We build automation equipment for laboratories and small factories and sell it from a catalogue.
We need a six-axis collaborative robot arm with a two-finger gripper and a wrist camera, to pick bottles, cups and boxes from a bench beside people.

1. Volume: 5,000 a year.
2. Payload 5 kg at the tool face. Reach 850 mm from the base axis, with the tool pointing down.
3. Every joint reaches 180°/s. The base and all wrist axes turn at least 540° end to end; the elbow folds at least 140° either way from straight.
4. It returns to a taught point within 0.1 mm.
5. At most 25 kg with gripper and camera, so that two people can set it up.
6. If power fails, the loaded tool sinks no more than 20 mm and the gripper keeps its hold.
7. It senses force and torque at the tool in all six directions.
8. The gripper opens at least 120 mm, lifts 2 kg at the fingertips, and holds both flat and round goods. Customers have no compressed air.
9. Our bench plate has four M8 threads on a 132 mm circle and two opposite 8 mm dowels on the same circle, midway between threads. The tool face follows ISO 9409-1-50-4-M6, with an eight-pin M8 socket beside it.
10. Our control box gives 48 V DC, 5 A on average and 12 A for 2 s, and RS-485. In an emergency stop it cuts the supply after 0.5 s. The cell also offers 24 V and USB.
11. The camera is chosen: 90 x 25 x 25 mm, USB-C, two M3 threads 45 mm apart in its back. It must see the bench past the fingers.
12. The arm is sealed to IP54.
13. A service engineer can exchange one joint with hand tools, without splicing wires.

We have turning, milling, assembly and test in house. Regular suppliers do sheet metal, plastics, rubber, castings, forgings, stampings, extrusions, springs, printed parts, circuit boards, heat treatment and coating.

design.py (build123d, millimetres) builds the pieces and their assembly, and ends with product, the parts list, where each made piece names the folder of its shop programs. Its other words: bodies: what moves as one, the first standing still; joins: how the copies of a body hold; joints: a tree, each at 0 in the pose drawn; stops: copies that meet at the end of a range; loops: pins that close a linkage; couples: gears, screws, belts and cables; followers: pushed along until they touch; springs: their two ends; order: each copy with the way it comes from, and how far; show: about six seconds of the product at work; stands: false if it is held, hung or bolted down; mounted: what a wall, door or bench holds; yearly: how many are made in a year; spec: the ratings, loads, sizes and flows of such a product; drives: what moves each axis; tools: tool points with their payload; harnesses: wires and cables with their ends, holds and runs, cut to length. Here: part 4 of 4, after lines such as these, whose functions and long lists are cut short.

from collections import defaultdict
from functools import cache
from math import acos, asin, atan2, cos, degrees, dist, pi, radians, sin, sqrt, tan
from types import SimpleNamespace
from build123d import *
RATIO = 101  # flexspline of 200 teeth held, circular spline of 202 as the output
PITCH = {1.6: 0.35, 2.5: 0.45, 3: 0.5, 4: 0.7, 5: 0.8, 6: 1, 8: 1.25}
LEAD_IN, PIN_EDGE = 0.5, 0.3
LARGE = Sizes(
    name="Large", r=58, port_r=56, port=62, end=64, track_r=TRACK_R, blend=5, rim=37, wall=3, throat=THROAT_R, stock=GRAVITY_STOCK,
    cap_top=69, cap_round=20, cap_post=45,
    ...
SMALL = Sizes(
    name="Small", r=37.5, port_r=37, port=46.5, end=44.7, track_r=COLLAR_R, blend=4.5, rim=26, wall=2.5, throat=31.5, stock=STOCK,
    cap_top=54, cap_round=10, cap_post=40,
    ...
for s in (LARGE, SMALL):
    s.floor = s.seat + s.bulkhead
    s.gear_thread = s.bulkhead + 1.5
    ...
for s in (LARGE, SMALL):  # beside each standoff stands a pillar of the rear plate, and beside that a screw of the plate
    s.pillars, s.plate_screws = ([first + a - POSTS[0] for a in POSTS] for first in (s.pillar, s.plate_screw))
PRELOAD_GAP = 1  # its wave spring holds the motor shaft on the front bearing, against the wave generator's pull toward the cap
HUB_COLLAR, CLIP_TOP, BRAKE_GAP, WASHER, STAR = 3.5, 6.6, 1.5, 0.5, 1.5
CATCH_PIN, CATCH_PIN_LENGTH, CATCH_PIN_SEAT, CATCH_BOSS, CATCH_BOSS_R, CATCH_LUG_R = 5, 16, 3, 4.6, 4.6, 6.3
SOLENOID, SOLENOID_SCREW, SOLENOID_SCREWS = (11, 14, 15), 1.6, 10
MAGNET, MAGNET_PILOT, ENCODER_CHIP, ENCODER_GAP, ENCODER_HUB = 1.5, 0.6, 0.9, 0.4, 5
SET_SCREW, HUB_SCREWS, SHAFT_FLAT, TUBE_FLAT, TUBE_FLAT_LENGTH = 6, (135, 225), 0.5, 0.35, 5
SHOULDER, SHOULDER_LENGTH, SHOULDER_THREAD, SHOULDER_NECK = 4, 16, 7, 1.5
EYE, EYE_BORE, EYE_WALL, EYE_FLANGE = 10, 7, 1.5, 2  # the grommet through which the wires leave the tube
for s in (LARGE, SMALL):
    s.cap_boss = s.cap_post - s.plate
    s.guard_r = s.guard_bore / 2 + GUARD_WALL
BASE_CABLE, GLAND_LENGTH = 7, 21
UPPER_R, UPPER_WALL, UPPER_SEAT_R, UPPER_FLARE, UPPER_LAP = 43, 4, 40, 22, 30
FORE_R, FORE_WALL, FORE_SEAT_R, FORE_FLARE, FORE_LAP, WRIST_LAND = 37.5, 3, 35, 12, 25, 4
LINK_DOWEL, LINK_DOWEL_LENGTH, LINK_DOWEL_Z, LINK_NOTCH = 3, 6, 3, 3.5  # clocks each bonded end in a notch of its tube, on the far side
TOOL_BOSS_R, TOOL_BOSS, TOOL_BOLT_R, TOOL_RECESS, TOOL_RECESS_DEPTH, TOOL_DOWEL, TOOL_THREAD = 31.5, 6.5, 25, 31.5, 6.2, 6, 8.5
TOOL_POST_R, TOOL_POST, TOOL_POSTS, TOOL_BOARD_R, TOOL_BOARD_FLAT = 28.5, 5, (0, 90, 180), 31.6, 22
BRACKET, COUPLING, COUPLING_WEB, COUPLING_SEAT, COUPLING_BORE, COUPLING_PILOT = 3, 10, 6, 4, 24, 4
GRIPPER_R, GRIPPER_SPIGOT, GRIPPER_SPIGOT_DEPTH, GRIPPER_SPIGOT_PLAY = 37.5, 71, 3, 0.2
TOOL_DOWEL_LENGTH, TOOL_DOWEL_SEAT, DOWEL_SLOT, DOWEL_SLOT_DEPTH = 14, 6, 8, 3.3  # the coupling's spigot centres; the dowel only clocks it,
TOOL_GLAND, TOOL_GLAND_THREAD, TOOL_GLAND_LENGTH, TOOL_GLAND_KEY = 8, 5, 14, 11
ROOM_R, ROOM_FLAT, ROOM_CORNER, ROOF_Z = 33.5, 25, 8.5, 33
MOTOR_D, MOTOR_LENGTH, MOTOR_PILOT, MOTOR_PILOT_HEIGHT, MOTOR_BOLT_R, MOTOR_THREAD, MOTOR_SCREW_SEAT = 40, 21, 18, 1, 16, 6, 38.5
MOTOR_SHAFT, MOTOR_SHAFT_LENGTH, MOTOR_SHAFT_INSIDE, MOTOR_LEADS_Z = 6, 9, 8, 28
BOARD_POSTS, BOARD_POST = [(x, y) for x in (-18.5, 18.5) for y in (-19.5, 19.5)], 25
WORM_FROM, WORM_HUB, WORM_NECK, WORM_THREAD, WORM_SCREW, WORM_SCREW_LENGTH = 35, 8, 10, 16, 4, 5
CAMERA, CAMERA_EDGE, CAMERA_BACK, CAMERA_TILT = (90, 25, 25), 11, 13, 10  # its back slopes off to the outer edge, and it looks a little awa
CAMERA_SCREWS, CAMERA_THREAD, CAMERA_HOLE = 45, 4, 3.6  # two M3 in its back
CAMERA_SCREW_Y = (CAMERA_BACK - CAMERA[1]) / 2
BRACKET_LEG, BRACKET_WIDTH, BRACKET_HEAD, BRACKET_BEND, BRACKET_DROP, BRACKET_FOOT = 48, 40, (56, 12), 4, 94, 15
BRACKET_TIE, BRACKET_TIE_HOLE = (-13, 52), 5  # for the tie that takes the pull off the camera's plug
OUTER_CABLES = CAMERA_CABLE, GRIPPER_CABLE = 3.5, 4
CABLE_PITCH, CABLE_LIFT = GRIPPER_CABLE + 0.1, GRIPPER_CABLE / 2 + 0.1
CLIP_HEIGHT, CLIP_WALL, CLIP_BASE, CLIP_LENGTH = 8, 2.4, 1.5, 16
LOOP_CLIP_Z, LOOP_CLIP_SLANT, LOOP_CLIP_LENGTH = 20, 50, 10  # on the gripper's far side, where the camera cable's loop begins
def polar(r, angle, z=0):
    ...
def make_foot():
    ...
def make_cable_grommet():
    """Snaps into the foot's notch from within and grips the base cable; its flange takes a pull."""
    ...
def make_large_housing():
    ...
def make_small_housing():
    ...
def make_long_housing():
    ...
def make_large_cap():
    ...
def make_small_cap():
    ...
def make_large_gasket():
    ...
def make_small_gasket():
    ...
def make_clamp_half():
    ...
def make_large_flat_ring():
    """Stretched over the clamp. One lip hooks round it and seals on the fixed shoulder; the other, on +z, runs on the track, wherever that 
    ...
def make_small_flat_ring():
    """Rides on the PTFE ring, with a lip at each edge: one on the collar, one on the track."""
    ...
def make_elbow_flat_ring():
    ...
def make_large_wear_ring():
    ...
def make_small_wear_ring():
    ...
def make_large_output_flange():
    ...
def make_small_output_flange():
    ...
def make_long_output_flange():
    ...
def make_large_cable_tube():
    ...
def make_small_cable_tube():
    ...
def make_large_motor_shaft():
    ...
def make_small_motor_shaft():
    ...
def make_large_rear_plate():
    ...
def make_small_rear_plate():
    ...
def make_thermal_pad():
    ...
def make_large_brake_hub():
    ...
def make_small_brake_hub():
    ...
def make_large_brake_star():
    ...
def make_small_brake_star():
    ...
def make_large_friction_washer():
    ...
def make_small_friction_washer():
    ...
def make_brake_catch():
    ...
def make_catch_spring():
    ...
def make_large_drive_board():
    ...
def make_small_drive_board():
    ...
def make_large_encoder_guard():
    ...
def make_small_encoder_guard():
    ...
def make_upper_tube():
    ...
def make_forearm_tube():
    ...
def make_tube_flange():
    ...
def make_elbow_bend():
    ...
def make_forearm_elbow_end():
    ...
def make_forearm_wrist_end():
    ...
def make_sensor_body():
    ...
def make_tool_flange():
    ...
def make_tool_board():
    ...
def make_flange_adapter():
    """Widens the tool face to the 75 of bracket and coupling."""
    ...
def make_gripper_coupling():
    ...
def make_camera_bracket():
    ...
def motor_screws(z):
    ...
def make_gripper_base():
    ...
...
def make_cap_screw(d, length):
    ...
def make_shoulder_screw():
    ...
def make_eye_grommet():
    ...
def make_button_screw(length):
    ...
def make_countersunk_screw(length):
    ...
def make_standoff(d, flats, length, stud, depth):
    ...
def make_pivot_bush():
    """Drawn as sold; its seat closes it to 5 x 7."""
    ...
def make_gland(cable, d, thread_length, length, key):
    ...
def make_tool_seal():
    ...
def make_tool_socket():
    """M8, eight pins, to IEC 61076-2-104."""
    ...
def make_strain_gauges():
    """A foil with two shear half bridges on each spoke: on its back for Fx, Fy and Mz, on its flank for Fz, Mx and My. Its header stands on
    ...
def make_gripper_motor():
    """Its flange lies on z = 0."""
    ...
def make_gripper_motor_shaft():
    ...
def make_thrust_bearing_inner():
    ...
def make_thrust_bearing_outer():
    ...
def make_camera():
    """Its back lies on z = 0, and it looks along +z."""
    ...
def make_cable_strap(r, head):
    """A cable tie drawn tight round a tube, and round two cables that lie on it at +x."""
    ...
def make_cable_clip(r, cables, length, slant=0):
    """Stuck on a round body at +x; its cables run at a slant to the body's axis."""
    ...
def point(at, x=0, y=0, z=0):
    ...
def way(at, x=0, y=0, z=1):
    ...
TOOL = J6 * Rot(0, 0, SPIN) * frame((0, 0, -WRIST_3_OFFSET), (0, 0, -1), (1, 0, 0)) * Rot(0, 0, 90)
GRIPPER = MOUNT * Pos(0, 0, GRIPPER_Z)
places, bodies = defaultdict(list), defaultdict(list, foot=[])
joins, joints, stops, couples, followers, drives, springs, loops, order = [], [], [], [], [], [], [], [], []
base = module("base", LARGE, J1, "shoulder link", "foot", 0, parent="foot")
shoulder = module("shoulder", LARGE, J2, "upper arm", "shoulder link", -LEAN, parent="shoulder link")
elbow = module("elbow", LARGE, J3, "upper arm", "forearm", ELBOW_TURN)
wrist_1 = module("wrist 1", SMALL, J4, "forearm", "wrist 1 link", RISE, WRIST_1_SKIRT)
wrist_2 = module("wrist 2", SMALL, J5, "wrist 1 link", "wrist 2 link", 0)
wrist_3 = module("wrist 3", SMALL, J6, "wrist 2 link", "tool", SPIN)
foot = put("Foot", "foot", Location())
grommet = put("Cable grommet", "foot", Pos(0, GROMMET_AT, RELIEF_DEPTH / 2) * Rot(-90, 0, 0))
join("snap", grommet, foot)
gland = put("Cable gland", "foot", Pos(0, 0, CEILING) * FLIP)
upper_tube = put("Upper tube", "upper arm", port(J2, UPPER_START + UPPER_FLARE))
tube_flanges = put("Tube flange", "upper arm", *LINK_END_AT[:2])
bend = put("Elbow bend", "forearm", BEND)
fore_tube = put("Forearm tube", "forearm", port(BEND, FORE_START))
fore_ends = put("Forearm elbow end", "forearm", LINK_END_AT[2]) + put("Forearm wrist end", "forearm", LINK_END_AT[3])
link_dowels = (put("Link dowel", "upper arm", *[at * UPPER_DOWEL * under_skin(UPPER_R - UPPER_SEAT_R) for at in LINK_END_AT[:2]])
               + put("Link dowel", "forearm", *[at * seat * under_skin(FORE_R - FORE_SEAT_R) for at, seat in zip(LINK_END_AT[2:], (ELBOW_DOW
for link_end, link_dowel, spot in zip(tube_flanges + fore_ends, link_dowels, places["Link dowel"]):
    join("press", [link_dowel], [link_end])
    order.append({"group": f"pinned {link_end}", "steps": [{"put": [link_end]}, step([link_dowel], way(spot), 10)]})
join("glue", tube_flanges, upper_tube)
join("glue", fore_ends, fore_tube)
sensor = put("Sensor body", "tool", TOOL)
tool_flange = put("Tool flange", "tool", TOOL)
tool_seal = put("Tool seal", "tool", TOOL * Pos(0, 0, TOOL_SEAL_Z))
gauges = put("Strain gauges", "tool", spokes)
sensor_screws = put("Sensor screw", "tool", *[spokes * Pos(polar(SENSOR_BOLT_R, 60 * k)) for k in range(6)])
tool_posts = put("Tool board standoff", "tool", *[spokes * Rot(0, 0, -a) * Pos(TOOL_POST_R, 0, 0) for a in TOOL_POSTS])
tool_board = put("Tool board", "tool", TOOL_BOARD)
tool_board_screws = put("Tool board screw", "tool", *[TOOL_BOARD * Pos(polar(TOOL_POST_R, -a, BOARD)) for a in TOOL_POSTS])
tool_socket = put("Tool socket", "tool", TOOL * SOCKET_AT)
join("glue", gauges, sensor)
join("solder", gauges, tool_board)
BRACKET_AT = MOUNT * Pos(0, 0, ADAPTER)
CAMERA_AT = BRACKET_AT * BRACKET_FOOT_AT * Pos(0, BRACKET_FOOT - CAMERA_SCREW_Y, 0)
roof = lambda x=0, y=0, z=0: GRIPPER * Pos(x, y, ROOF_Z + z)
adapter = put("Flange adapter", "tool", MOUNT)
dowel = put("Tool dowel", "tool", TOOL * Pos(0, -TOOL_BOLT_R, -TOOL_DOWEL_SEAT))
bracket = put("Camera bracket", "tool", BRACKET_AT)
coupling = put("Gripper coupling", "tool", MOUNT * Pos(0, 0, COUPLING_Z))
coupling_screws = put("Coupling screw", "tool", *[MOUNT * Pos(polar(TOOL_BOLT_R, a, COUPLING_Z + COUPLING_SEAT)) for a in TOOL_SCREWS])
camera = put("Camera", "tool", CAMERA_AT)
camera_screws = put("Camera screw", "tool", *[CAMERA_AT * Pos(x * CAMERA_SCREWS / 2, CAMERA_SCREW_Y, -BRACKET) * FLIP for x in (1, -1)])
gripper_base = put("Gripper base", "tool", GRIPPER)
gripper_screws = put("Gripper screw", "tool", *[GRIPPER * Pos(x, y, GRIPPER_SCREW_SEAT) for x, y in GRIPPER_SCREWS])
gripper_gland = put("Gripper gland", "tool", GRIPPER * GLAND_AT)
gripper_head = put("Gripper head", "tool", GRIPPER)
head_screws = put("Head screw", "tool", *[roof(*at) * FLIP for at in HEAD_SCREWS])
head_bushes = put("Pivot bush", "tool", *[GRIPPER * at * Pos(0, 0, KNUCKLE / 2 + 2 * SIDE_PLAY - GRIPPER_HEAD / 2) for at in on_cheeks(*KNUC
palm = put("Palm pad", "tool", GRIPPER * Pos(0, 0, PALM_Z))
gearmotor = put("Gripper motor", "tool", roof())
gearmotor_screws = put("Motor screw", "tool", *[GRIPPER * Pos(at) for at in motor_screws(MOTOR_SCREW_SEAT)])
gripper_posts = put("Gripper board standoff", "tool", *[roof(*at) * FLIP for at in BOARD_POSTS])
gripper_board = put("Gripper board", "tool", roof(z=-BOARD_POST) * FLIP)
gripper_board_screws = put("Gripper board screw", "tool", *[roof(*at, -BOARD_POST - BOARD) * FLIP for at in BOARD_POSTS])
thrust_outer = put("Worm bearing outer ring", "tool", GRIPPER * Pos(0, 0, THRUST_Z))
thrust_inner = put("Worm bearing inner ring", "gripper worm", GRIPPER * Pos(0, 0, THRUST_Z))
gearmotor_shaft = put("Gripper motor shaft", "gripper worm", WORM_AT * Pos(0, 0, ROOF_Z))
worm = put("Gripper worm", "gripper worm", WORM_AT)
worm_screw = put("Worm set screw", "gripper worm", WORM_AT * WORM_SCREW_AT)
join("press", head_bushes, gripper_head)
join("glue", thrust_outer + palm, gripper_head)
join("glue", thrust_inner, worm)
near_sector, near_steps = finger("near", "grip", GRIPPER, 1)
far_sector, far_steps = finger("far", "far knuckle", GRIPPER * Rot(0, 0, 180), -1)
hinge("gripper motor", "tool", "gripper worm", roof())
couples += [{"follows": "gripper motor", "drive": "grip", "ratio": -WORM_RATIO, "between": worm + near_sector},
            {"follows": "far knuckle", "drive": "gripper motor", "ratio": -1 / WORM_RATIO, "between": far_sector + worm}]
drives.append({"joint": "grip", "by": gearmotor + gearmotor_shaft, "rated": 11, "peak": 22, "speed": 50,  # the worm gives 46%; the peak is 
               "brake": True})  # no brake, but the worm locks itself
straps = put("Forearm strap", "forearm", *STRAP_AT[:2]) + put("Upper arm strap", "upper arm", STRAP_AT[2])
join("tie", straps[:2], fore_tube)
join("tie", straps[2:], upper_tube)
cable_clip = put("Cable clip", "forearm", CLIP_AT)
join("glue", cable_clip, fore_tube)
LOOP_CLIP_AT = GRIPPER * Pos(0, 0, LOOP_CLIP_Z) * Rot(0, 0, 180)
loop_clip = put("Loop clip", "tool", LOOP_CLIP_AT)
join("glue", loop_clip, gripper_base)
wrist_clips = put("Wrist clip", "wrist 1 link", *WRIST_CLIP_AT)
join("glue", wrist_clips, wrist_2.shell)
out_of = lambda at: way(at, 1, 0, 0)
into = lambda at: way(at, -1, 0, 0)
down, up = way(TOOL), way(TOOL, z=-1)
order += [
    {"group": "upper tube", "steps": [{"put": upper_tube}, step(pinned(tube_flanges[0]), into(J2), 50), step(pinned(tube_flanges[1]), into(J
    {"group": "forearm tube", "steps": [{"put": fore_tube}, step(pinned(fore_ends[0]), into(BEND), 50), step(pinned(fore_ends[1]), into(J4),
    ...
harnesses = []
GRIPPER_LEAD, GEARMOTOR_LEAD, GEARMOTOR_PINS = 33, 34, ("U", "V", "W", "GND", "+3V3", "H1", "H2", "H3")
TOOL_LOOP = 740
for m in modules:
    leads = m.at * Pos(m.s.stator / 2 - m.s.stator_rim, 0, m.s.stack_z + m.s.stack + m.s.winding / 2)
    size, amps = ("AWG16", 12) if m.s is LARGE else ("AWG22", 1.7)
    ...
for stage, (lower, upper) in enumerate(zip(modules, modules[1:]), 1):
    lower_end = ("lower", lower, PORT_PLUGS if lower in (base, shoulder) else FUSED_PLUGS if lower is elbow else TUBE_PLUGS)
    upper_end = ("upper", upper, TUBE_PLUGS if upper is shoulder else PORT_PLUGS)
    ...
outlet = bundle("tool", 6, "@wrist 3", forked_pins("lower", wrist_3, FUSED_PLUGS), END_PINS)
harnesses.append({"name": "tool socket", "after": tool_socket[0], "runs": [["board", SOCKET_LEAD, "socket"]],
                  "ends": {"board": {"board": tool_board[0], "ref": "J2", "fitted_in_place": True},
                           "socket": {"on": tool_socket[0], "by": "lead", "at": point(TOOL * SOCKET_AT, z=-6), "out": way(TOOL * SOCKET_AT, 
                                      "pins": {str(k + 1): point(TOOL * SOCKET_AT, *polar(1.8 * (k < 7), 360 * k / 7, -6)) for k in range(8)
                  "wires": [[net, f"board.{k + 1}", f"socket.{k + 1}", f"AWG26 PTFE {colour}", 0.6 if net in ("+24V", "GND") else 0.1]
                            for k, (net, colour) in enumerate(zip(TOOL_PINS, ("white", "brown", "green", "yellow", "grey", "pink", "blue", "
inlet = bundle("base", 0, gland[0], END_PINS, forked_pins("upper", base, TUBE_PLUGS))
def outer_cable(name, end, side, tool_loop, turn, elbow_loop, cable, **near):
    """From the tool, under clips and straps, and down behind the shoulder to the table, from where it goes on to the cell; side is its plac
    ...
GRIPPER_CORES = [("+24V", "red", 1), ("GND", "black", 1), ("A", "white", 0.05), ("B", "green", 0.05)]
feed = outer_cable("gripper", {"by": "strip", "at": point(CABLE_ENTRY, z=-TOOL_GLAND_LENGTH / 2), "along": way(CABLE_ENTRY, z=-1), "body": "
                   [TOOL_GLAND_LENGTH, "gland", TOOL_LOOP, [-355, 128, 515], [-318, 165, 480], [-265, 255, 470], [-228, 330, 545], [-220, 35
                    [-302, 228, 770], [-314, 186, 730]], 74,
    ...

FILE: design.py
feed["ends"]["board"] = {"board": gripper_board[0], "ref": "J1", "fitted_in_place": True, "after": gripper_board_screws[0]}
feed["runs"].append(["unit", GRIPPER_LEAD, point(roof(0, 3 - ROOM_FLAT, -BOARD_POST)), "board"])
feed["wires"] = [[net, f"unit.{k}", f"board.{k}", f"0.14 mm2 flex {colour}", amps] for k, (net, colour, amps) in enumerate(GRIPPER_CORES, 1)]
outer_cable("camera", {"on": camera[0], "by": "USB-C", "at": point(CAMERA_AT, -CAMERA[0] / 2, 0, CAMERA[2] / 2), "out": into(CAMERA_AT), "row": way(CAMERA_AT), "exit": way(CAMERA_AT, 0, -1, -1)}, -1,
            [76, "bracket", 72, "loop", TOOL_LOOP, [-368, 170, 535], [-322, 190, 505], [-263, 260, 480], [-225, 340, 540], [-218, 360, 640], [-238, 315, 725],
             [-306, 230, 770], [-318, 186, 730]], 61,
            [520, [4, -10, 640], [37, -42, 595], [94, -30, 552], [179, 50, 526], [195, 100, 492], [157, 125, 446], [91, 130, 396]],
            {"kind": "black USB robot cable, torsion-rated", "d": CAMERA_CABLE, "amps": 0.7},
            bracket={"tie": bracket[0], "at": point(BRACKET_AT, -(BRACKET_WIDTH + CAMERA_CABLE) / 2 - 0.1, BRACKET_LEG + BRACKET / 2, BRACKET_TIE[1]), "along": up},
            loop={"by": loop_clip[0], "at": point(LOOP_CLIP_AT, GRIPPER_R + CLIP_BASE + CABLE_LIFT), "along": way(LOOP_CLIP_AT * Rot(-LOOP_CLIP_SLANT, 0, 0))})
harnesses.append({"name": "gripper motor", "after": gearmotor_screws[0], "runs": [["board", GEARMOTOR_LEAD, point(roof(ROOM_R - 5, 0, -MOTOR_LENGTH)), "motor"]],
                  "ends": {"board": {"board": gripper_board[0], "ref": "J2", "after": gripper_board_screws[0]},
                           "motor": {"on": gearmotor[0], "by": "lead", "at": point(GRIPPER, MOTOR_D / 2, 0, MOTOR_LEADS_Z), "out": out_of(GRIPPER), "row": way(GRIPPER, 0, 1, 0), "pitch": 1.1}},
                  "wires": [[net, f"board.{k}", f"motor.{k}", f"AWG26 PTFE {colour}", 1.2 if net in "UVW" else 0.02]
                            for k, (net, colour) in enumerate(zip(GEARMOTOR_PINS, ("brown", "black", "grey", "blue", "red", "yellow", "green", "white")), 1)]})

# ======== Parts list

WROUGHT, DIE_CAST, GRAVITY_CAST = "aluminium 6061-T6", "aluminium A380", "aluminium A356"
BRIGHT, GREY, BLUE, BLACK = "anodised aluminium", "#55595a paint", "#8db1cf plastic", "#1c1d1f anodised"
LARGE_MOTOR = "frameless servo motor 80 x 20, bore 46, 48 V, 1.85 N m at 12 A, 3600 rpm unloaded"  # wound to order: 40 V of back EMF at 180 degrees a second
SMALL_MOTOR = "frameless servo motor 50 x 8, bore 26, 48 V, 0.25 N m at 1.7 A, 3600 rpm unloaded"  # wound to order
SOLENOID_NAME = "push solenoid for board mounting, 48 V, 2 W, stroke 3, 1 N at the start and 4 N home"
GRIPPER_MOTOR = "flat brushless motor with Hall sensors and planetary gearhead, 40 x 21, 24 V, 0.5 N m at 1.2 A, 1 N m peak, 450 rpm unloaded"


def gear_name(s):
    """Trade size and ratio; the output's bolt circle and the cam's bore are to the arm maker's drawing."""
    return f"strain wave reducer, hat type, high-torque series, size {s.gear}, {RATIO} to 1, with crossed roller bearing"


def made(name, material, finish, **more):
    return {"folder": name.lower().replace(" ", "_"), "material": material, "finish": finish, **more}


def unit(name, material, finish, grams, **more):
    return {"bought": name, "material": material, "finish": finish, "grams": grams, **more}


def thread(d, start, end, pitch=None, male=False):
    return {"male": male, "d": d, "pitch": pitch or PITCH[d], "from": start, "to": end}


def spline_threads(s):
    return [thread(s.bolt, polar(s.out_r, a, s.gear_face), polar(s.out_r, a, s.gear_face + s.spline)) for a in range(0, 360, 360 // s.bolts)]


def hub_threads(s):
    return [thread(3, *[(-s.journal / 2 - out, 0, MAGNET + ENCODER_HUB / 2) for out in (SET_SCREW, -LEAD_IN)])]


def standoff(d, length, stud, depth, metal="brass"):
    return unit(f"male-female hexagon standoff M{d} x {length} + {stud}, nickel-plated {metal}", metal, "nickel", round(0.07 * d * length, 1),
                threads=[thread(d, (0, 0, 0), (0, 0, -stud), male=True), thread(d, (0, 0, length), (0, 0, length - depth))])


def copies(name, shape):
    return [at * shape for at in places[name]]


pieces = {
    "Foot": made("Foot", WROUGHT, BRIGHT),
    "Cable grommet": made("Cable grommet", "rubber NBR", "black rubber"),
    "Cable gland": unit("EMC brass cable gland M16 x 1.5, cable 5 to 9 mm, IP68", "brass", "nickel", 24, threads=[thread(16, (0, 0, 0), (0, 0, -6), 1.5, True)]),
    "Large housing": made("Large housing", GRAVITY_CAST, GREY),
    "Large cap": made("Large cap", "PC-ABS", BLUE),
    "Large gasket": made("Large gasket", "foam", "black rubber"),
    "Large output flange": made("Large output flange", WROUGHT, "aluminium"),
    "Large cable tube": made("Large cable tube", "stainless steel 304", "stainless steel"),
    "Large motor shaft": made("Large motor shaft", "alloy steel 42CrMo4", "bright steel"),
    "Large rear plate": made("Large rear plate", DIE_CAST, "aluminium"),
    "Large brake hub": made("Large brake hub", "free-cutting steel 11SMnPb30", "bright steel"),
    "Large brake star": made("Large brake star", "spring steel", "bright steel"),
    "Large friction washer": made("Large friction washer", "phosphor bronze", "bronze"),
    "Large drive board": made("Large drive board", "FR4", "green"),
    "Large encoder guard": made("Large encoder guard", DIE_CAST, "aluminium"),
    "Large flat ring": made("Large flat ring", "rubber NBR", "black rubber"),
    "Large wear ring": made("Large wear ring", "PTFE", "white plastic", flexible=True),
    "Large roller bearing outer ring": unit(gear_name(LARGE), "bearing steel", "ground steel", 510),
    "Large roller bearing inner ring": unit(gear_name(LARGE), "bearing steel", "ground steel", 400),
    "Large roller bearing seal": unit(gear_name(LARGE), "rubber NBR", "black rubber", 2),
    "Large flexspline": unit(gear_name(LARGE), "alloy steel", "bright steel", 110),
    "Large circular spline": unit(gear_name(LARGE), "ductile iron", "grey steel", 155, threads=spline_threads(LARGE)),
    "Large wave generator": unit(gear_name(LARGE), "bearing steel", "bright steel", 150),
    "Large stator stack": unit(LARGE_MOTOR, "laminated silicon steel", "steel", 182),
    "Large stator windings": unit(LARGE_MOTOR, "copper, potted", "copper", 125),
    "Large rotor": unit(LARGE_MOTOR, "steel ring with neodymium magnets", "nickel", 126),
    "Large shaft bearing inner ring": {"bought": f"BEARING {LARGE.bearing}"},
    "Large shaft bearing outer ring": {"bought": f"BEARING {LARGE.bearing}"},
    "Large tube bearing inner ring": {"bought": f"BEARING {LARGE.tube_bearing}"},
    "Large tube bearing outer ring": {"bought": f"BEARING {LARGE.tube_bearing}"},
    "Large shaft seal": unit("rotary shaft seal %d x %d x %d, nbr" % LARGE.seal, "rubber NBR", "black rubber", 5),
    "Large tube seal": unit("rotary shaft seal %d x %d x %d, nbr" % LARGE.tube_seal, "rubber NBR", "black rubber", 1.2),
    "Large bearing spring": unit("wave spring washer for a 37 bearing bore, free height 2.3, 180 N at 1", "spring steel", "bright steel", 1.5, flexible=True),
    "Large brake spring": unit("wave spring washer 30.2 x 40 x 0.5, free height 3, 190 N at 1.5", "spring steel", "bright steel", 2.1, flexible=True),
    "Large circlip": unit("shaft circlip DIN 471 30 x 1.5, groove 28.6 x 1.6", "spring steel", "blackened spring steel", 3.3, flexible=True),
    "Large motor encoder ring": unit("nonius encoder ring %g x %g x 1.5, 32 and 31 pole pairs, steel-backed" % LARGE.magnet, "rubber-bonded ferrite on steel", "black", 6),
    "Large output encoder ring": unit(f"nonius encoder ring {LARGE.magnet[1]}, 32 and 31 pole pairs, steel-backed, on a hub", "rubber-bonded ferrite on steel and aluminium", "black", 13, threads=hub_threads(LARGE)),
    "Large gear screw": {"bought": "ISO4762 M4x30"},
    "Large flange screw": {"bought": "ISO4762 M4x12"},
    "Small housing": made("Small housing", DIE_CAST, GREY),
    "Long housing": made("Long housing", DIE_CAST, GREY),
    "Small cap": made("Small cap", "PC-ABS", BLUE),
    "Small gasket": made("Small gasket", "foam", "black rubber"),
    "Small output flange": made("Small output flange", WROUGHT, "aluminium"),
    "Long output flange": made("Long output flange", WROUGHT, "aluminium"),
    "Small cable tube": made("Small cable tube", "stainless steel 304", "stainless steel"),
    "Small motor shaft": made("Small motor shaft", "alloy steel 42CrMo4", "bright steel"),
    "Small rear plate": made("Small rear plate", DIE_CAST, "aluminium"),
    "Small brake hub": made("Small brake hub", "free-cutting steel 11SMnPb30", "bright steel"),
    "Small brake star": made("Small brake star", "spring steel", "bright steel"),
    "Small friction washer": made("Small friction washer", "phosphor bronze", "bronze"),
    "Small drive board": made("Small drive board", "FR4", "green"),
    "Small encoder guard": made("Small encoder guard", DIE_CAST, "aluminium"),
    "Small flat ring": made("Small flat ring", "rubber NBR", "black rubber"),
    "Small wear ring": made("Small wear ring", "PTFE", "white plastic", flexible=True),
    "Small roller bearing outer ring": unit(gear_name(SMALL), "bearing steel", "ground steel", 140),
    "Small roller bearing inner ring": unit(gear_name(SMALL), "bearing steel", "ground steel", 130),
    "Small roller bearing seal": unit(gear_name(SMALL), "rubber NBR", "black rubber", 1),
    "Small flexspline": unit(gear_name(SMALL), "alloy steel", "bright steel", 45),
    "Small circular spline": unit(gear_name(SMALL), "ductile iron", "grey steel", 45, threads=spline_threads(SMALL)),
    "Small wave generator": unit(gear_name(SMALL), "bearing steel", "bright steel", 32),
    "Small stator stack": unit(SMALL_MOTOR, "laminated silicon steel", "steel", 40),
    "Small stator windings": unit(SMALL_MOTOR, "copper, potted", "copper", 43),
    "Small rotor": unit(SMALL_MOTOR, "steel ring with neodymium magnets", "nickel", 32),
    "Small shaft bearing inner ring": {"bought": f"BEARING {SMALL.bearing}"},
    "Small shaft bearing outer ring": {"bought": f"BEARING {SMALL.bearing}"},
    "Small tube bearing inner ring": {"bought": f"BEARING {SMALL.tube_bearing}"},
    "Small tube bearing outer ring": {"bought": f"BEARING {SMALL.tube_bearing}"},
    "Small shaft seal": unit("rotary shaft seal %d x %d x %d, nbr" % SMALL.seal, "rubber NBR", "black rubber", 2),
    "Small tube seal": unit("rotary shaft seal %d x %d x %d, nbr" % SMALL.tube_seal, "rubber NBR", "black rubber", 0.5),
    "Small bearing spring": unit("wave spring washer for a 26 bearing bore, free height 1.9, 65 N at 1", "spring steel", "bright steel", 0.4, flexible=True),
    "Small brake spring": unit("wave spring washer 22.2 x 30 x 0.25, free height 2.9, 43 N at 1.5", "spring steel", "bright steel", 0.6, flexible=True),
    "Small circlip": unit("shaft circlip DIN 471 22 x 1.2, groove 21 x 1.3", "spring steel", "blackened spring steel", 1.5, flexible=True),
    "Small motor encoder ring": unit("nonius encoder ring %g x %g x 1.5, 32 and 31 pole pairs, steel-backed" % SMALL.magnet, "rubber-bonded ferrite on steel", "black", 4.5),
    "Small output encoder ring": unit(f"nonius encoder ring {SMALL.magnet[1]}, 32 and 31 pole pairs, steel-backed, on a hub", "rubber-bonded ferrite on steel and aluminium", "black", 9.5, threads=hub_threads(SMALL)),
    "Small gear screw": {"bought": "ISO4762 M3x20"},
    "Small flange screw": {"bought": "ISO4762 M3x12"},
    "Brake catch": made("Brake catch", "alloy steel 42CrMo4", "blackened steel"),
    "Catch spring": made("Catch spring", "spring steel", "bright steel"),
    "Catch pin": unit("hardened dowel pin 5 m6 x 16, steel, ISO 8734", "hardened steel, 60 HRC", "ground steel", 2.5),
    "Brake solenoid": unit(SOLENOID_NAME, "steel and copper", "zinc steel", 11, threads=[thread(SOLENOID_SCREW, (0, y, 0), (0, y, 4.5)) for y in (-SOLENOID_SCREWS / 2, SOLENOID_SCREWS / 2)]),
    "Brake solenoid plunger": unit(SOLENOID_NAME, "nickel-plated steel", "steel", 1),
    "Solenoid screw": {"bought": "ISO4762 M1.6x5"},
    "Plate screw": {"bought": "ISO4762 M3x10"},
    "Guard screw": unit(f"shoulder screw {SHOULDER} x {SHOULDER_LENGTH}, M3, 12.9", "alloy steel 12.9", "blackened steel", 2.7,
                        threads=[thread(3, (0, 0, -SHOULDER_LENGTH - SHOULDER_NECK), (0, 0, -SHOULDER_LENGTH - SHOULDER_THREAD), male=True)]),
    "Eye grommet": unit(f"rubber grommet for a {EYE} mm hole, {EYE} x {EYE_BORE}, {EYE_WALL} mm panel", "rubber", "black rubber", 0.68, flexible=True),
    "Cap standoff": standoff(3, SMALL.cap_post, 6, 6, "steel"),
    "Long cap standoff": standoff(3, LARGE.cap_post, 6, 6, "steel"),
    "Encoder set screw": unit("hexagon socket set screw M3 x 6 with a brass tip, for thin tubes, tightened to 0.15 N m", "stainless steel 304", "steel", 0.25, threads=[thread(3, (0, 0, -SET_SCREW), (0, 0, 0), male=True)]),
    "Hub set screw": {"bought": "ISO4026 M3x6"},
    "Thermal pad": made("Thermal pad", "silicone", "grey rubber"),  # gap filler of 3 W/m K
    "Cap screw": unit("self-sealing button head screw M3 x 6, with a captive nitrile ring under its head", "stainless steel 304", "blackened steel", 0.5, threads=[thread(3, (0, 0, 0), (0, 0, -6), male=True)]),
    "Clamp half": made("Clamp half", "alloy steel 42CrMo4", "zinc steel"),  # 330 MPa at the screw's seat, of 750
    "Clamp screw": {"bought": "ISO4762 M5x16"},
    "Seam screw": {"bought": "ISO10642 M3x8"},
    "Upper tube": made("Upper tube", WROUGHT, BRIGHT),
    "Tube flange": made("Tube flange", WROUGHT, BRIGHT),
    "Forearm tube": made("Forearm tube", WROUGHT, BRIGHT),
    "Forearm elbow end": made("Forearm elbow end", WROUGHT, BRIGHT),
    "Forearm wrist end": made("Forearm wrist end", WROUGHT, BRIGHT),
    "Link dowel": {"bought": "ISO2338 3x6"},
    "Sensor body": made("Sensor body", WROUGHT, BRIGHT),
    "Tool flange": made("Tool flange", WROUGHT, BRIGHT),
    "Elbow bend": made("Elbow bend", GRAVITY_CAST, GREY),
    "Elbow flat ring": made("Elbow flat ring", "rubber NBR", "black rubber"),
    "Tool board": made("Tool board", "FR4", "green"),
    "Tool seal": {"bought": "ORING 60x2"},
    "Strain gauges": unit("strain gauge foil, eight 1 kohm shear half bridges with a 10-pin header", "polyimide", "#c8862a plastic", 1),
    "Sensor screw": {"bought": "ISO4762 M4x14"},
    "Tool board standoff": standoff(2.5, TOOL_POST, 5, 4),
    "Tool board screw": {"bought": "ISO4762 M2.5x5"},
    "Tool socket": unit("circular connector M8 A, 8 pins, panel, front mount, sealed, with leads, 30 V, 1.5 A", "brass", "nickel", 5, threads=[thread(8, (0, 0, 0), (0, 0, -6), 0.5, True)]),
    "Tool dowel": {"bought": "ISO2338 6x14"},
    "Flange adapter": made("Flange adapter", WROUGHT, BRIGHT),
    "Camera bracket": made("Camera bracket", "aluminium 5052-H32", "#4a4d50 paint"),
    "Gripper coupling": made("Gripper coupling", WROUGHT, BLACK),
    "Coupling screw": {"bought": "ISO4762 M6x16"},
    "Camera": unit("depth camera 90 x 25 x 25, USB-C, 5 V, 3.5 W", "aluminium", "#8d9294 paint", 72,
                   threads=[thread(3, (x, CAMERA_SCREW_Y, 0), (x, CAMERA_SCREW_Y, CAMERA_THREAD)) for x in (-CAMERA_SCREWS / 2, CAMERA_SCREWS / 2)]),
    "Camera screw": {"bought": "ISO7380 M3x6"},
    "Gripper base": made("Gripper base", WROUGHT, BLACK),
    "Gripper head": made("Gripper head", WROUGHT, BLACK),
    "Palm pad": made("Palm pad", "rubber NBR", "black rubber"),
    "Gripper board": made("Gripper board", "FR4", "green"),
    "Gripper worm": made("Gripper worm", "alloy steel 42CrMo4", "bright steel"),
    "Worm sector": made("Worm sector", "phosphor bronze", "bronze"),
    "Gripper knuckle": made("Gripper knuckle", "aluminium 7075-T6", BRIGHT),
    "Gripper motor": unit(GRIPPER_MOTOR, "steel, copper and aluminium", "steel", 92, threads=[thread(3, *ends) for ends in zip(motor_screws(0), motor_screws(-MOTOR_THREAD))]),
    "Gripper motor shaft": unit(GRIPPER_MOTOR, "steel", "bright steel", 4),
    "Worm bearing inner ring": {"bought": "BEARING 608"},
    "Worm bearing outer ring": {"bought": "BEARING 608"},
    "Worm set screw": {"bought": "ISO4026 M4x5"},
    "Motor screw": {"bought": "ISO4762 M3x10"},
    "Head screw": {"bought": "ISO4762 M4x16"},
    "Gripper board standoff": standoff(2.5, BOARD_POST, 5, 5),
    "Gripper board screw": {"bought": "ISO4762 M2.5x5"},
    "Gripper gland": unit("EMC brass cable gland M8 x 1.25, cable 3 to 5 mm, IP68", "brass", "nickel", 7, threads=[thread(TOOL_GLAND, (0, 0, 0), (0, 0, -TOOL_GLAND_THREAD), male=True)]),
    "Gripper screw": {"bought": "ISO4762 M4x45", "finish": "blackened steel"},
    "Outer link": made("Outer link", WROUGHT, BLACK),
    "Inner link": made("Inner link", WROUGHT, BLACK),
    "Fingertip": made("Fingertip", WROUGHT, BLACK),
    "Tip carrier": made("Tip carrier", WROUGHT, BLACK),
    "Finger pad": made("Finger pad", "silicone", "black rubber"),
    "Knee spring": made("Knee spring", "spring steel", "bright steel"),
    "Pivot bush": unit("wrapped composite bush 5 x 7 x 5", "mild steel strip with sintered bronze and PTFE lining", "tin-plated steel", 0.71),
    "Finger pin": made("Finger pin", "stainless steel 304", "stainless steel"),
    "Link pin": made("Link pin", "stainless steel 304", "stainless steel"),
    "Fingertip screw": {"bought": "ISO7380 M3x12", "finish": "blackened steel"},
    "Forearm strap": unit("cable tie 4.8 x 300, nylon, black", "pa66", "black plastic", 2, flexible=True),
    "Upper arm strap": unit("cable tie 4.8 x 360, nylon, black", "pa66", "black plastic", 2.4, flexible=True),
    "Cable clip": unit("self-adhesive cable clip for two cables of 3.5 to 4, 16 long, nylon, black", "pa66", "black plastic", 1.2),
    "Wrist clip": unit("self-adhesive cable clip for two cables of 3.5 to 4, 10 long, nylon, black", "pa66", "black plastic", 0.8),
    "Loop clip": unit("self-adhesive cable clip for one 3.5 cable, nylon, black", "pa66", "black plastic", 0.6),
}

if __name__ == "__main__":
    assembly = Compound(children=[
        *copies("Foot", make_foot()),  # Foot
        *copies("Cable grommet", make_cable_grommet()),  # Cable grommet
        *copies("Cable gland", make_gland(BASE_CABLE, 16, 6, GLAND_LENGTH, 18)),  # Cable gland
        *copies("Large housing", make_large_housing()),  # Large housing
        *copies("Large cap", make_large_cap()),  # Large cap
        *copies("Large gasket", make_large_gasket()),  # Large gasket
        *copies("Large output flange", make_large_output_flange()),  # Large output flange
        *copies("Large cable tube", make_large_cable_tube()),  # Large cable tube
        *copies("Large motor shaft", make_large_motor_shaft()),  # Large motor shaft
        *copies("Large rear plate", make_large_rear_plate()),  # Large rear plate
        *copies("Large brake hub", make_large_brake_hub()),  # Large brake hub
        *copies("Large brake star", make_large_brake_star()),  # Large brake star
        *copies("Large friction washer", make_large_friction_washer()),  # Large friction washer
        *copies("Large drive board", make_large_drive_board()),  # Large drive board
        *copies("Large encoder guard", make_large_encoder_guard()),  # Large encoder guard
        *copies("Large flat ring", make_large_flat_ring()),  # Large flat ring
        *copies("Large wear ring", make_large_wear_ring()),  # Large wear ring
        *copies("Large roller bearing outer ring", make_bearing_outer_ring(LARGE)),  # Large roller bearing outer ring
        *copies("Large roller bearing inner ring", make_bearing_inner_ring(LARGE)),  # Large roller bearing inner ring
        *copies("Large roller bearing seal", make_lip_seal(2 * LARGE.race_r, 2 * LARGE.race_r + 4.2, 3)),  # Large roller bearing seal
        *copies("Large flexspline", make_flexspline(LARGE)),  # Large flexspline
        *copies("Large circular spline", make_circular_spline(LARGE)),  # Large circular spline
        *copies("Large wave generator", make_wave_generator(LARGE)),  # Large wave generator
        *copies("Large stator stack", make_stator_stack(LARGE)),  # Large stator stack
        *copies("Large stator windings", make_stator_windings(LARGE)),  # Large stator windings
        *copies("Large rotor", make_rotor(LARGE)),  # Large rotor

        *copies("Large shaft bearing inner ring", make_ball_bearing_inner(LARGE)),  # Large shaft bearing inner ring
        *copies("Large shaft bearing outer ring", make_ball_bearing_outer(LARGE)),  # Large shaft bearing outer ring
        *copies("Large tube bearing inner ring", make_tube_bearing_inner(LARGE)),  # Large tube bearing inner ring
        *copies("Large tube bearing outer ring", make_tube_bearing_outer(LARGE)),  # Large tube bearing outer ring
        *copies("Large shaft seal", make_lip_seal(*LARGE.seal, oversize=0.2)),  # Large shaft seal
        *copies("Large tube seal", make_lip_seal(*LARGE.tube_seal, oversize=0.1)),  # Large tube seal
        *copies("Large bearing spring", make_wave_spring(LARGE.inner_ring + 2, LARGE.bearing_size[1] - 0.2, PRELOAD_GAP, LARGE.preload_strip)),  # Large bearing spring
        *copies("Large brake spring", make_wave_spring(LARGE.hub + 0.2, LARGE.friction, BRAKE_GAP, LARGE.brake_strip)),  # Large brake spring
        *copies("Large circlip", make_circlip(LARGE)),  # Large circlip
        *copies("Large motor encoder ring", make_motor_encoder_ring(LARGE)),  # Large motor encoder ring
        *copies("Large output encoder ring", make_output_encoder_ring(LARGE)),  # Large output encoder ring
        *copies("Large gear screw", make_cap_screw(4, 30)),  # Large gear screw
        *copies("Large flange screw", make_cap_screw(4, 12)),  # Large flange screw
        *copies("Small housing", make_small_housing()),  # Small housing
        *copies("Long housing", make_long_housing()),  # Long housing
        *copies("Small cap", make_small_cap()),  # Small cap
        *copies("Small gasket", make_small_gasket()),  # Small gasket
        *copies("Small output flange", make_small_output_flange()),  # Small output flange
        *copies("Long output flange", make_long_output_flange()),  # Long output flange
        *copies("Small cable tube", make_small_cable_tube()),  # Small cable tube
        *copies("Small motor shaft", make_small_motor_shaft()),  # Small motor shaft
        *copies("Small rear plate", make_small_rear_plate()),  # Small rear plate
        *copies("Small brake hub", make_small_brake_hub()),  # Small brake hub
        *copies("Small brake star", make_small_brake_star()),  # Small brake star
        *copies("Small friction washer", make_small_friction_washer()),  # Small friction washer
        *copies("Small drive board", make_small_drive_board()),  # Small drive board
        *copies("Small encoder guard", make_small_encoder_guard()),  # Small encoder guard
        *copies("Small flat ring", make_small_flat_ring()),  # Small flat ring
        *copies("Small wear ring", make_small_wear_ring()),  # Small wear ring
        *copies("Small roller bearing outer ring", make_bearing_outer_ring(SMALL)),  # Small roller bearing outer ring
        *copies("Small roller bearing inner ring", make_bearing_inner_ring(SMALL)),  # Small roller bearing inner ring
        *copies("Small roller bearing seal", make_lip_seal(2 * SMALL.race_r, 2 * SMALL.race_r + 4.2, 3)),  # Small roller bearing seal
        *copies("Small flexspline", make_flexspline(SMALL)),  # Small flexspline
        *copies("Small circular spline", make_circular_spline(SMALL)),  # Small circular spline
        *copies("Small wave generator", make_wave_generator(SMALL)),  # Small wave generator
        *copies("Small stator stack", make_stator_stack(SMALL)),  # Small stator stack
        *copies("Small stator windings", make_stator_windings(SMALL)),  # Small stator windings
        *copies("Small rotor", make_rotor(SMALL)),  # Small rotor
        *copies("Small shaft bearing inner ring", make_ball_bearing_inner(SMALL)),  # Small shaft bearing inner ring
        *copies("Small shaft bearing outer ring", make_ball_bearing_outer(SMALL)),  # Small shaft bearing outer ring
        *copies("Small tube bearing inner ring", make_tube_bearing_inner(SMALL)),  # Small tube bearing inner ring
        *copies("Small tube bearing outer ring", make_tube_bearing_outer(SMALL)),  # Small tube bearing outer ring
        *copies("Small shaft seal", make_lip_seal(*SMALL.seal, oversize=0.2)),  # Small shaft seal
        *copies("Small tube seal", make_lip_seal(*SMALL.tube_seal, oversize=0.1)),  # Small tube seal
        *copies("Small bearing spring", make_wave_spring(SMALL.inner_ring + 2, SMALL.bearing_size[1] - 0.2, PRELOAD_GAP, SMALL.preload_strip)),  # Small bearing spring
        *copies("Small brake spring", make_wave_spring(SMALL.hub + 0.2, SMALL.friction, BRAKE_GAP, SMALL.brake_strip)),  # Small brake spring
        *copies("Small circlip", make_circlip(SMALL)),  # Small circlip
        *copies("Small motor encoder ring", make_motor_encoder_ring(SMALL)),  # Small motor encoder ring
        *copies("Small output encoder ring", make_output_encoder_ring(SMALL)),  # Small output encoder ring
        *copies("Small gear screw", make_cap_screw(3, 20)),  # Small gear screw
        *copies("Small flange screw", make_cap_screw(3, 12)),  # Small flange screw
        *copies("Brake catch", make_brake_catch()),  # Brake catch
        *copies("Catch spring", make_catch_spring()),  # Catch spring
        *copies("Catch pin", make_dowel(CATCH_PIN, CATCH_PIN_LENGTH)),  # Catch pin
        *copies("Brake solenoid", make_solenoid()),  # Brake solenoid
        *copies("Brake solenoid plunger", make_solenoid_plunger()),  # Brake solenoid plunger
        *copies("Solenoid screw", make_cap_screw(SOLENOID_SCREW, 5)),  # Solenoid screw
        *copies("Plate screw", make_cap_screw(3, 10)),  # Plate screw
        *copies("Guard screw", make_shoulder_screw()),  # Guard screw
        *copies("Eye grommet", make_eye_grommet()),  # Eye grommet
        *copies("Cap standoff", make_standoff(3, 5.5, SMALL.cap_post, 6, 6)),  # Cap standoff
        *copies("Long cap standoff", make_standoff(3, 5.5, LARGE.cap_post, 6, 6)),  # Long cap standoff
        *copies("Encoder set screw", make_set_screw()),  # Encoder set screw
        *copies("Hub set screw", make_set_screw()),  # Hub set screw
        *copies("Thermal pad", make_thermal_pad()),  # Thermal pad
        *copies("Cap screw", make_button_screw(6)),  # Cap screw
        *copies("Clamp half", make_clamp_half()),  # Clamp half
        *copies("Clamp screw", make_cap_screw(5, 16)),  # Clamp screw
        *copies("Seam screw", make_countersunk_screw(8)),  # Seam screw
        *copies("Upper tube", make_upper_tube()),  # Upper tube
        *copies("Tube flange", make_tube_flange()),  # Tube flange
        *copies("Forearm tube", make_forearm_tube()),  # Forearm tube
        *copies("Forearm elbow end", make_forearm_elbow_end()),  # Forearm elbow end
        *copies("Forearm wrist end", make_forearm_wrist_end()),  # Forearm wrist end
        *copies("Link dowel", make_dowel(LINK_DOWEL, LINK_DOWEL_LENGTH)),  # Link dowel
        *copies("Sensor body", make_sensor_body()),  # Sensor body
        *copies("Tool flange", make_tool_flange()),  # Tool flange
        *copies("Elbow bend", make_elbow_bend()),  # Elbow bend
        *copies("Elbow flat ring", make_elbow_flat_ring()),  # Elbow flat ring
        *copies("Tool board", make_tool_board()),  # Tool board
        *copies("Tool seal", make_tool_seal()),  # Tool seal
        *copies("Strain gauges", make_strain_gauges()),  # Strain gauges
        *copies("Sensor screw", make_cap_screw(4, 14)),  # Sensor screw
        *copies("Tool board standoff", make_standoff(2.5, 5, TOOL_POST, 5, 4)),  # Tool board standoff
        *copies("Tool board screw", make_cap_screw(2.5, 5)),  # Tool board screw
        *copies("Tool socket", make_tool_socket()),  # Tool socket
        *copies("Tool dowel", make_dowel(TOOL_DOWEL, TOOL_DOWEL_LENGTH)),  # Tool dowel
        *copies("Camera bracket", make_camera_bracket()),  # Camera bracket
        *copies("Gripper coupling", make_gripper_coupling()),  # Gripper coupling
        *copies("Coupling screw", make_cap_screw(6, 16)),  # Coupling screw
        *copies("Camera", make_camera()),  # Camera
        *copies("Camera screw", make_button_screw(6)),  # Camera screw
        *copies("Flange adapter", make_flange_adapter()),  # Flange adapter
        *copies("Gripper base", make_gripper_base()),  # Gripper base
        *copies("Gripper head", make_gripper_head()),  # Gripper head
        *copies("Palm pad", make_palm_pad()),  # Palm pad
        *copies("Gripper board", make_gripper_board()),  # Gripper board
        *copies("Worm sector", make_worm_sector()),  # Worm sector
        *copies("Gripper motor", make_gripper_motor()),  # Gripper motor
        *copies("Gripper motor shaft", make_gripper_motor_shaft()),  # Gripper motor shaft
        *copies("Worm bearing inner ring", make_thrust_bearing_inner()),  # Worm bearing inner ring
        *copies("Worm bearing outer ring", make_thrust_bearing_outer()),  # Worm bearing outer ring
        *copies("Worm set screw", make_set_screw(WORM_SCREW, WORM_SCREW_LENGTH)),  # Worm set screw
        *copies("Motor screw", make_cap_screw(3, 10)),  # Motor screw
        *copies("Head screw", make_cap_screw(4, 16)),  # Head screw
        *copies("Gripper board standoff", make_standoff(2.5, 5, BOARD_POST, 5, 5)),  # Gripper board standoff
        *copies("Gripper board screw", make_cap_screw(2.5, 5)),  # Gripper board screw
        *copies("Gripper gland", make_gland(GRIPPER_CABLE, TOOL_GLAND, TOOL_GLAND_THREAD, TOOL_GLAND_LENGTH, TOOL_GLAND_KEY)),  # Gripper gland
        *copies("Gripper worm", make_gripper_worm()),  # Gripper worm
        *copies("Gripper knuckle", make_gripper_knuckle()),  # Gripper knuckle
        *copies("Gripper screw", make_cap_screw(4, 45)),  # Gripper screw
        *copies("Outer link", make_outer_link()),  # Outer link
        *copies("Inner link", make_inner_link()),  # Inner link
        *copies("Fingertip", make_fingertip()),  # Fingertip
        *copies("Tip carrier", make_tip_carrier()),  # Tip carrier
        *copies("Finger pad", make_finger_pad()),  # Finger pad
        *copies("Knee spring", make_knee_spring()),  # Knee spring
        *copies("Pivot bush", make_pivot_bush()),  # Pivot bush
        *copies("Finger pin", make_finger_pin()),  # Finger pin
        *copies("Link pin", make_link_pin()),  # Link pin
        *copies("Fingertip screw", make_button_screw(12)),  # Fingertip screw
        *copies("Forearm strap", make_cable_strap(FORE_R, 25)),  # Forearm strap
        *copies("Upper arm strap", make_cable_strap(UPPER_R, 190)),  # Upper arm strap
        *copies("Cable clip", make_cable_clip(FORE_R, OUTER_CABLES, CLIP_LENGTH)),  # Cable clip
        *copies("Wrist clip", make_cable_clip(SMALL.r, OUTER_CABLES, LOOP_CLIP_LENGTH, 90)),  # Wrist clip
        *copies("Loop clip", make_cable_clip(GRIPPER_R, [CAMERA_CABLE], LOOP_CLIP_LENGTH, LOOP_CLIP_SLANT)),  # Loop clip
    ])


product = {
    "name": "Six-axis collaborative robot arm with two-finger gripper",
    "yearly": 5000,
    "pieces": pieces, "bodies": dict(bodies), "joins": joins, "joints": joints, "stops": stops, "couples": couples, "followers": followers, "loops": loops, "springs": springs,
    "drives": sorted(drives, key=lambda d: d["joint"].endswith("brake")), "harnesses": harnesses, "order": order,
    # The arm is rated at its flange, and less as the load moves out. Between the pads' tips, 232 farther out, the gripper's own 2.5 kg hold, and ask 12.6 N m of wrist 1.
    "tools": [{"on": tool_flange[0], "at": point(TOOL), "payload_kg": 5}],
    "stands": False, "mounted": foot,  # by the user's four M8 bolts and two dowels
    "spec": {"grams": 21750,  # arm 20600 with its 6 m cable, gripper 1000, camera and bracket 150
             "volts": 48, "watts": 200, "ip": 54, "mates": [[foot[0], "PCD 132"], [tool_flange[0], "PCD 50"]]},
    "show": [
        {"move": {"grip": 25, "wrist 2": 25, "wrist 3": -20}, "seconds": 0.8},
        {"move": {"shoulder": -24, "elbow": -10, "wrist 1": -34, "wrist 2": 0, "wrist 3": 70}, "seconds": 1.1},
        {"move": {"grip": 0}, "seconds": 0.8},
        {"move": {"shoulder": 0, "elbow": 0, "wrist 1": 0, "base": 20}, "seconds": 0.8},
        {"move": {"base": 45, "shoulder": -35, "elbow": 8, "wrist 1": -27, "wrist 3": 0}, "seconds": 1},
        {"move": {"grip": 25}, "seconds": 0.8},
        {"move": {"base": 0, "shoulder": 0, "elbow": 0, "wrist 1": 0, "grip": 0}, "seconds": 1.1}],
}
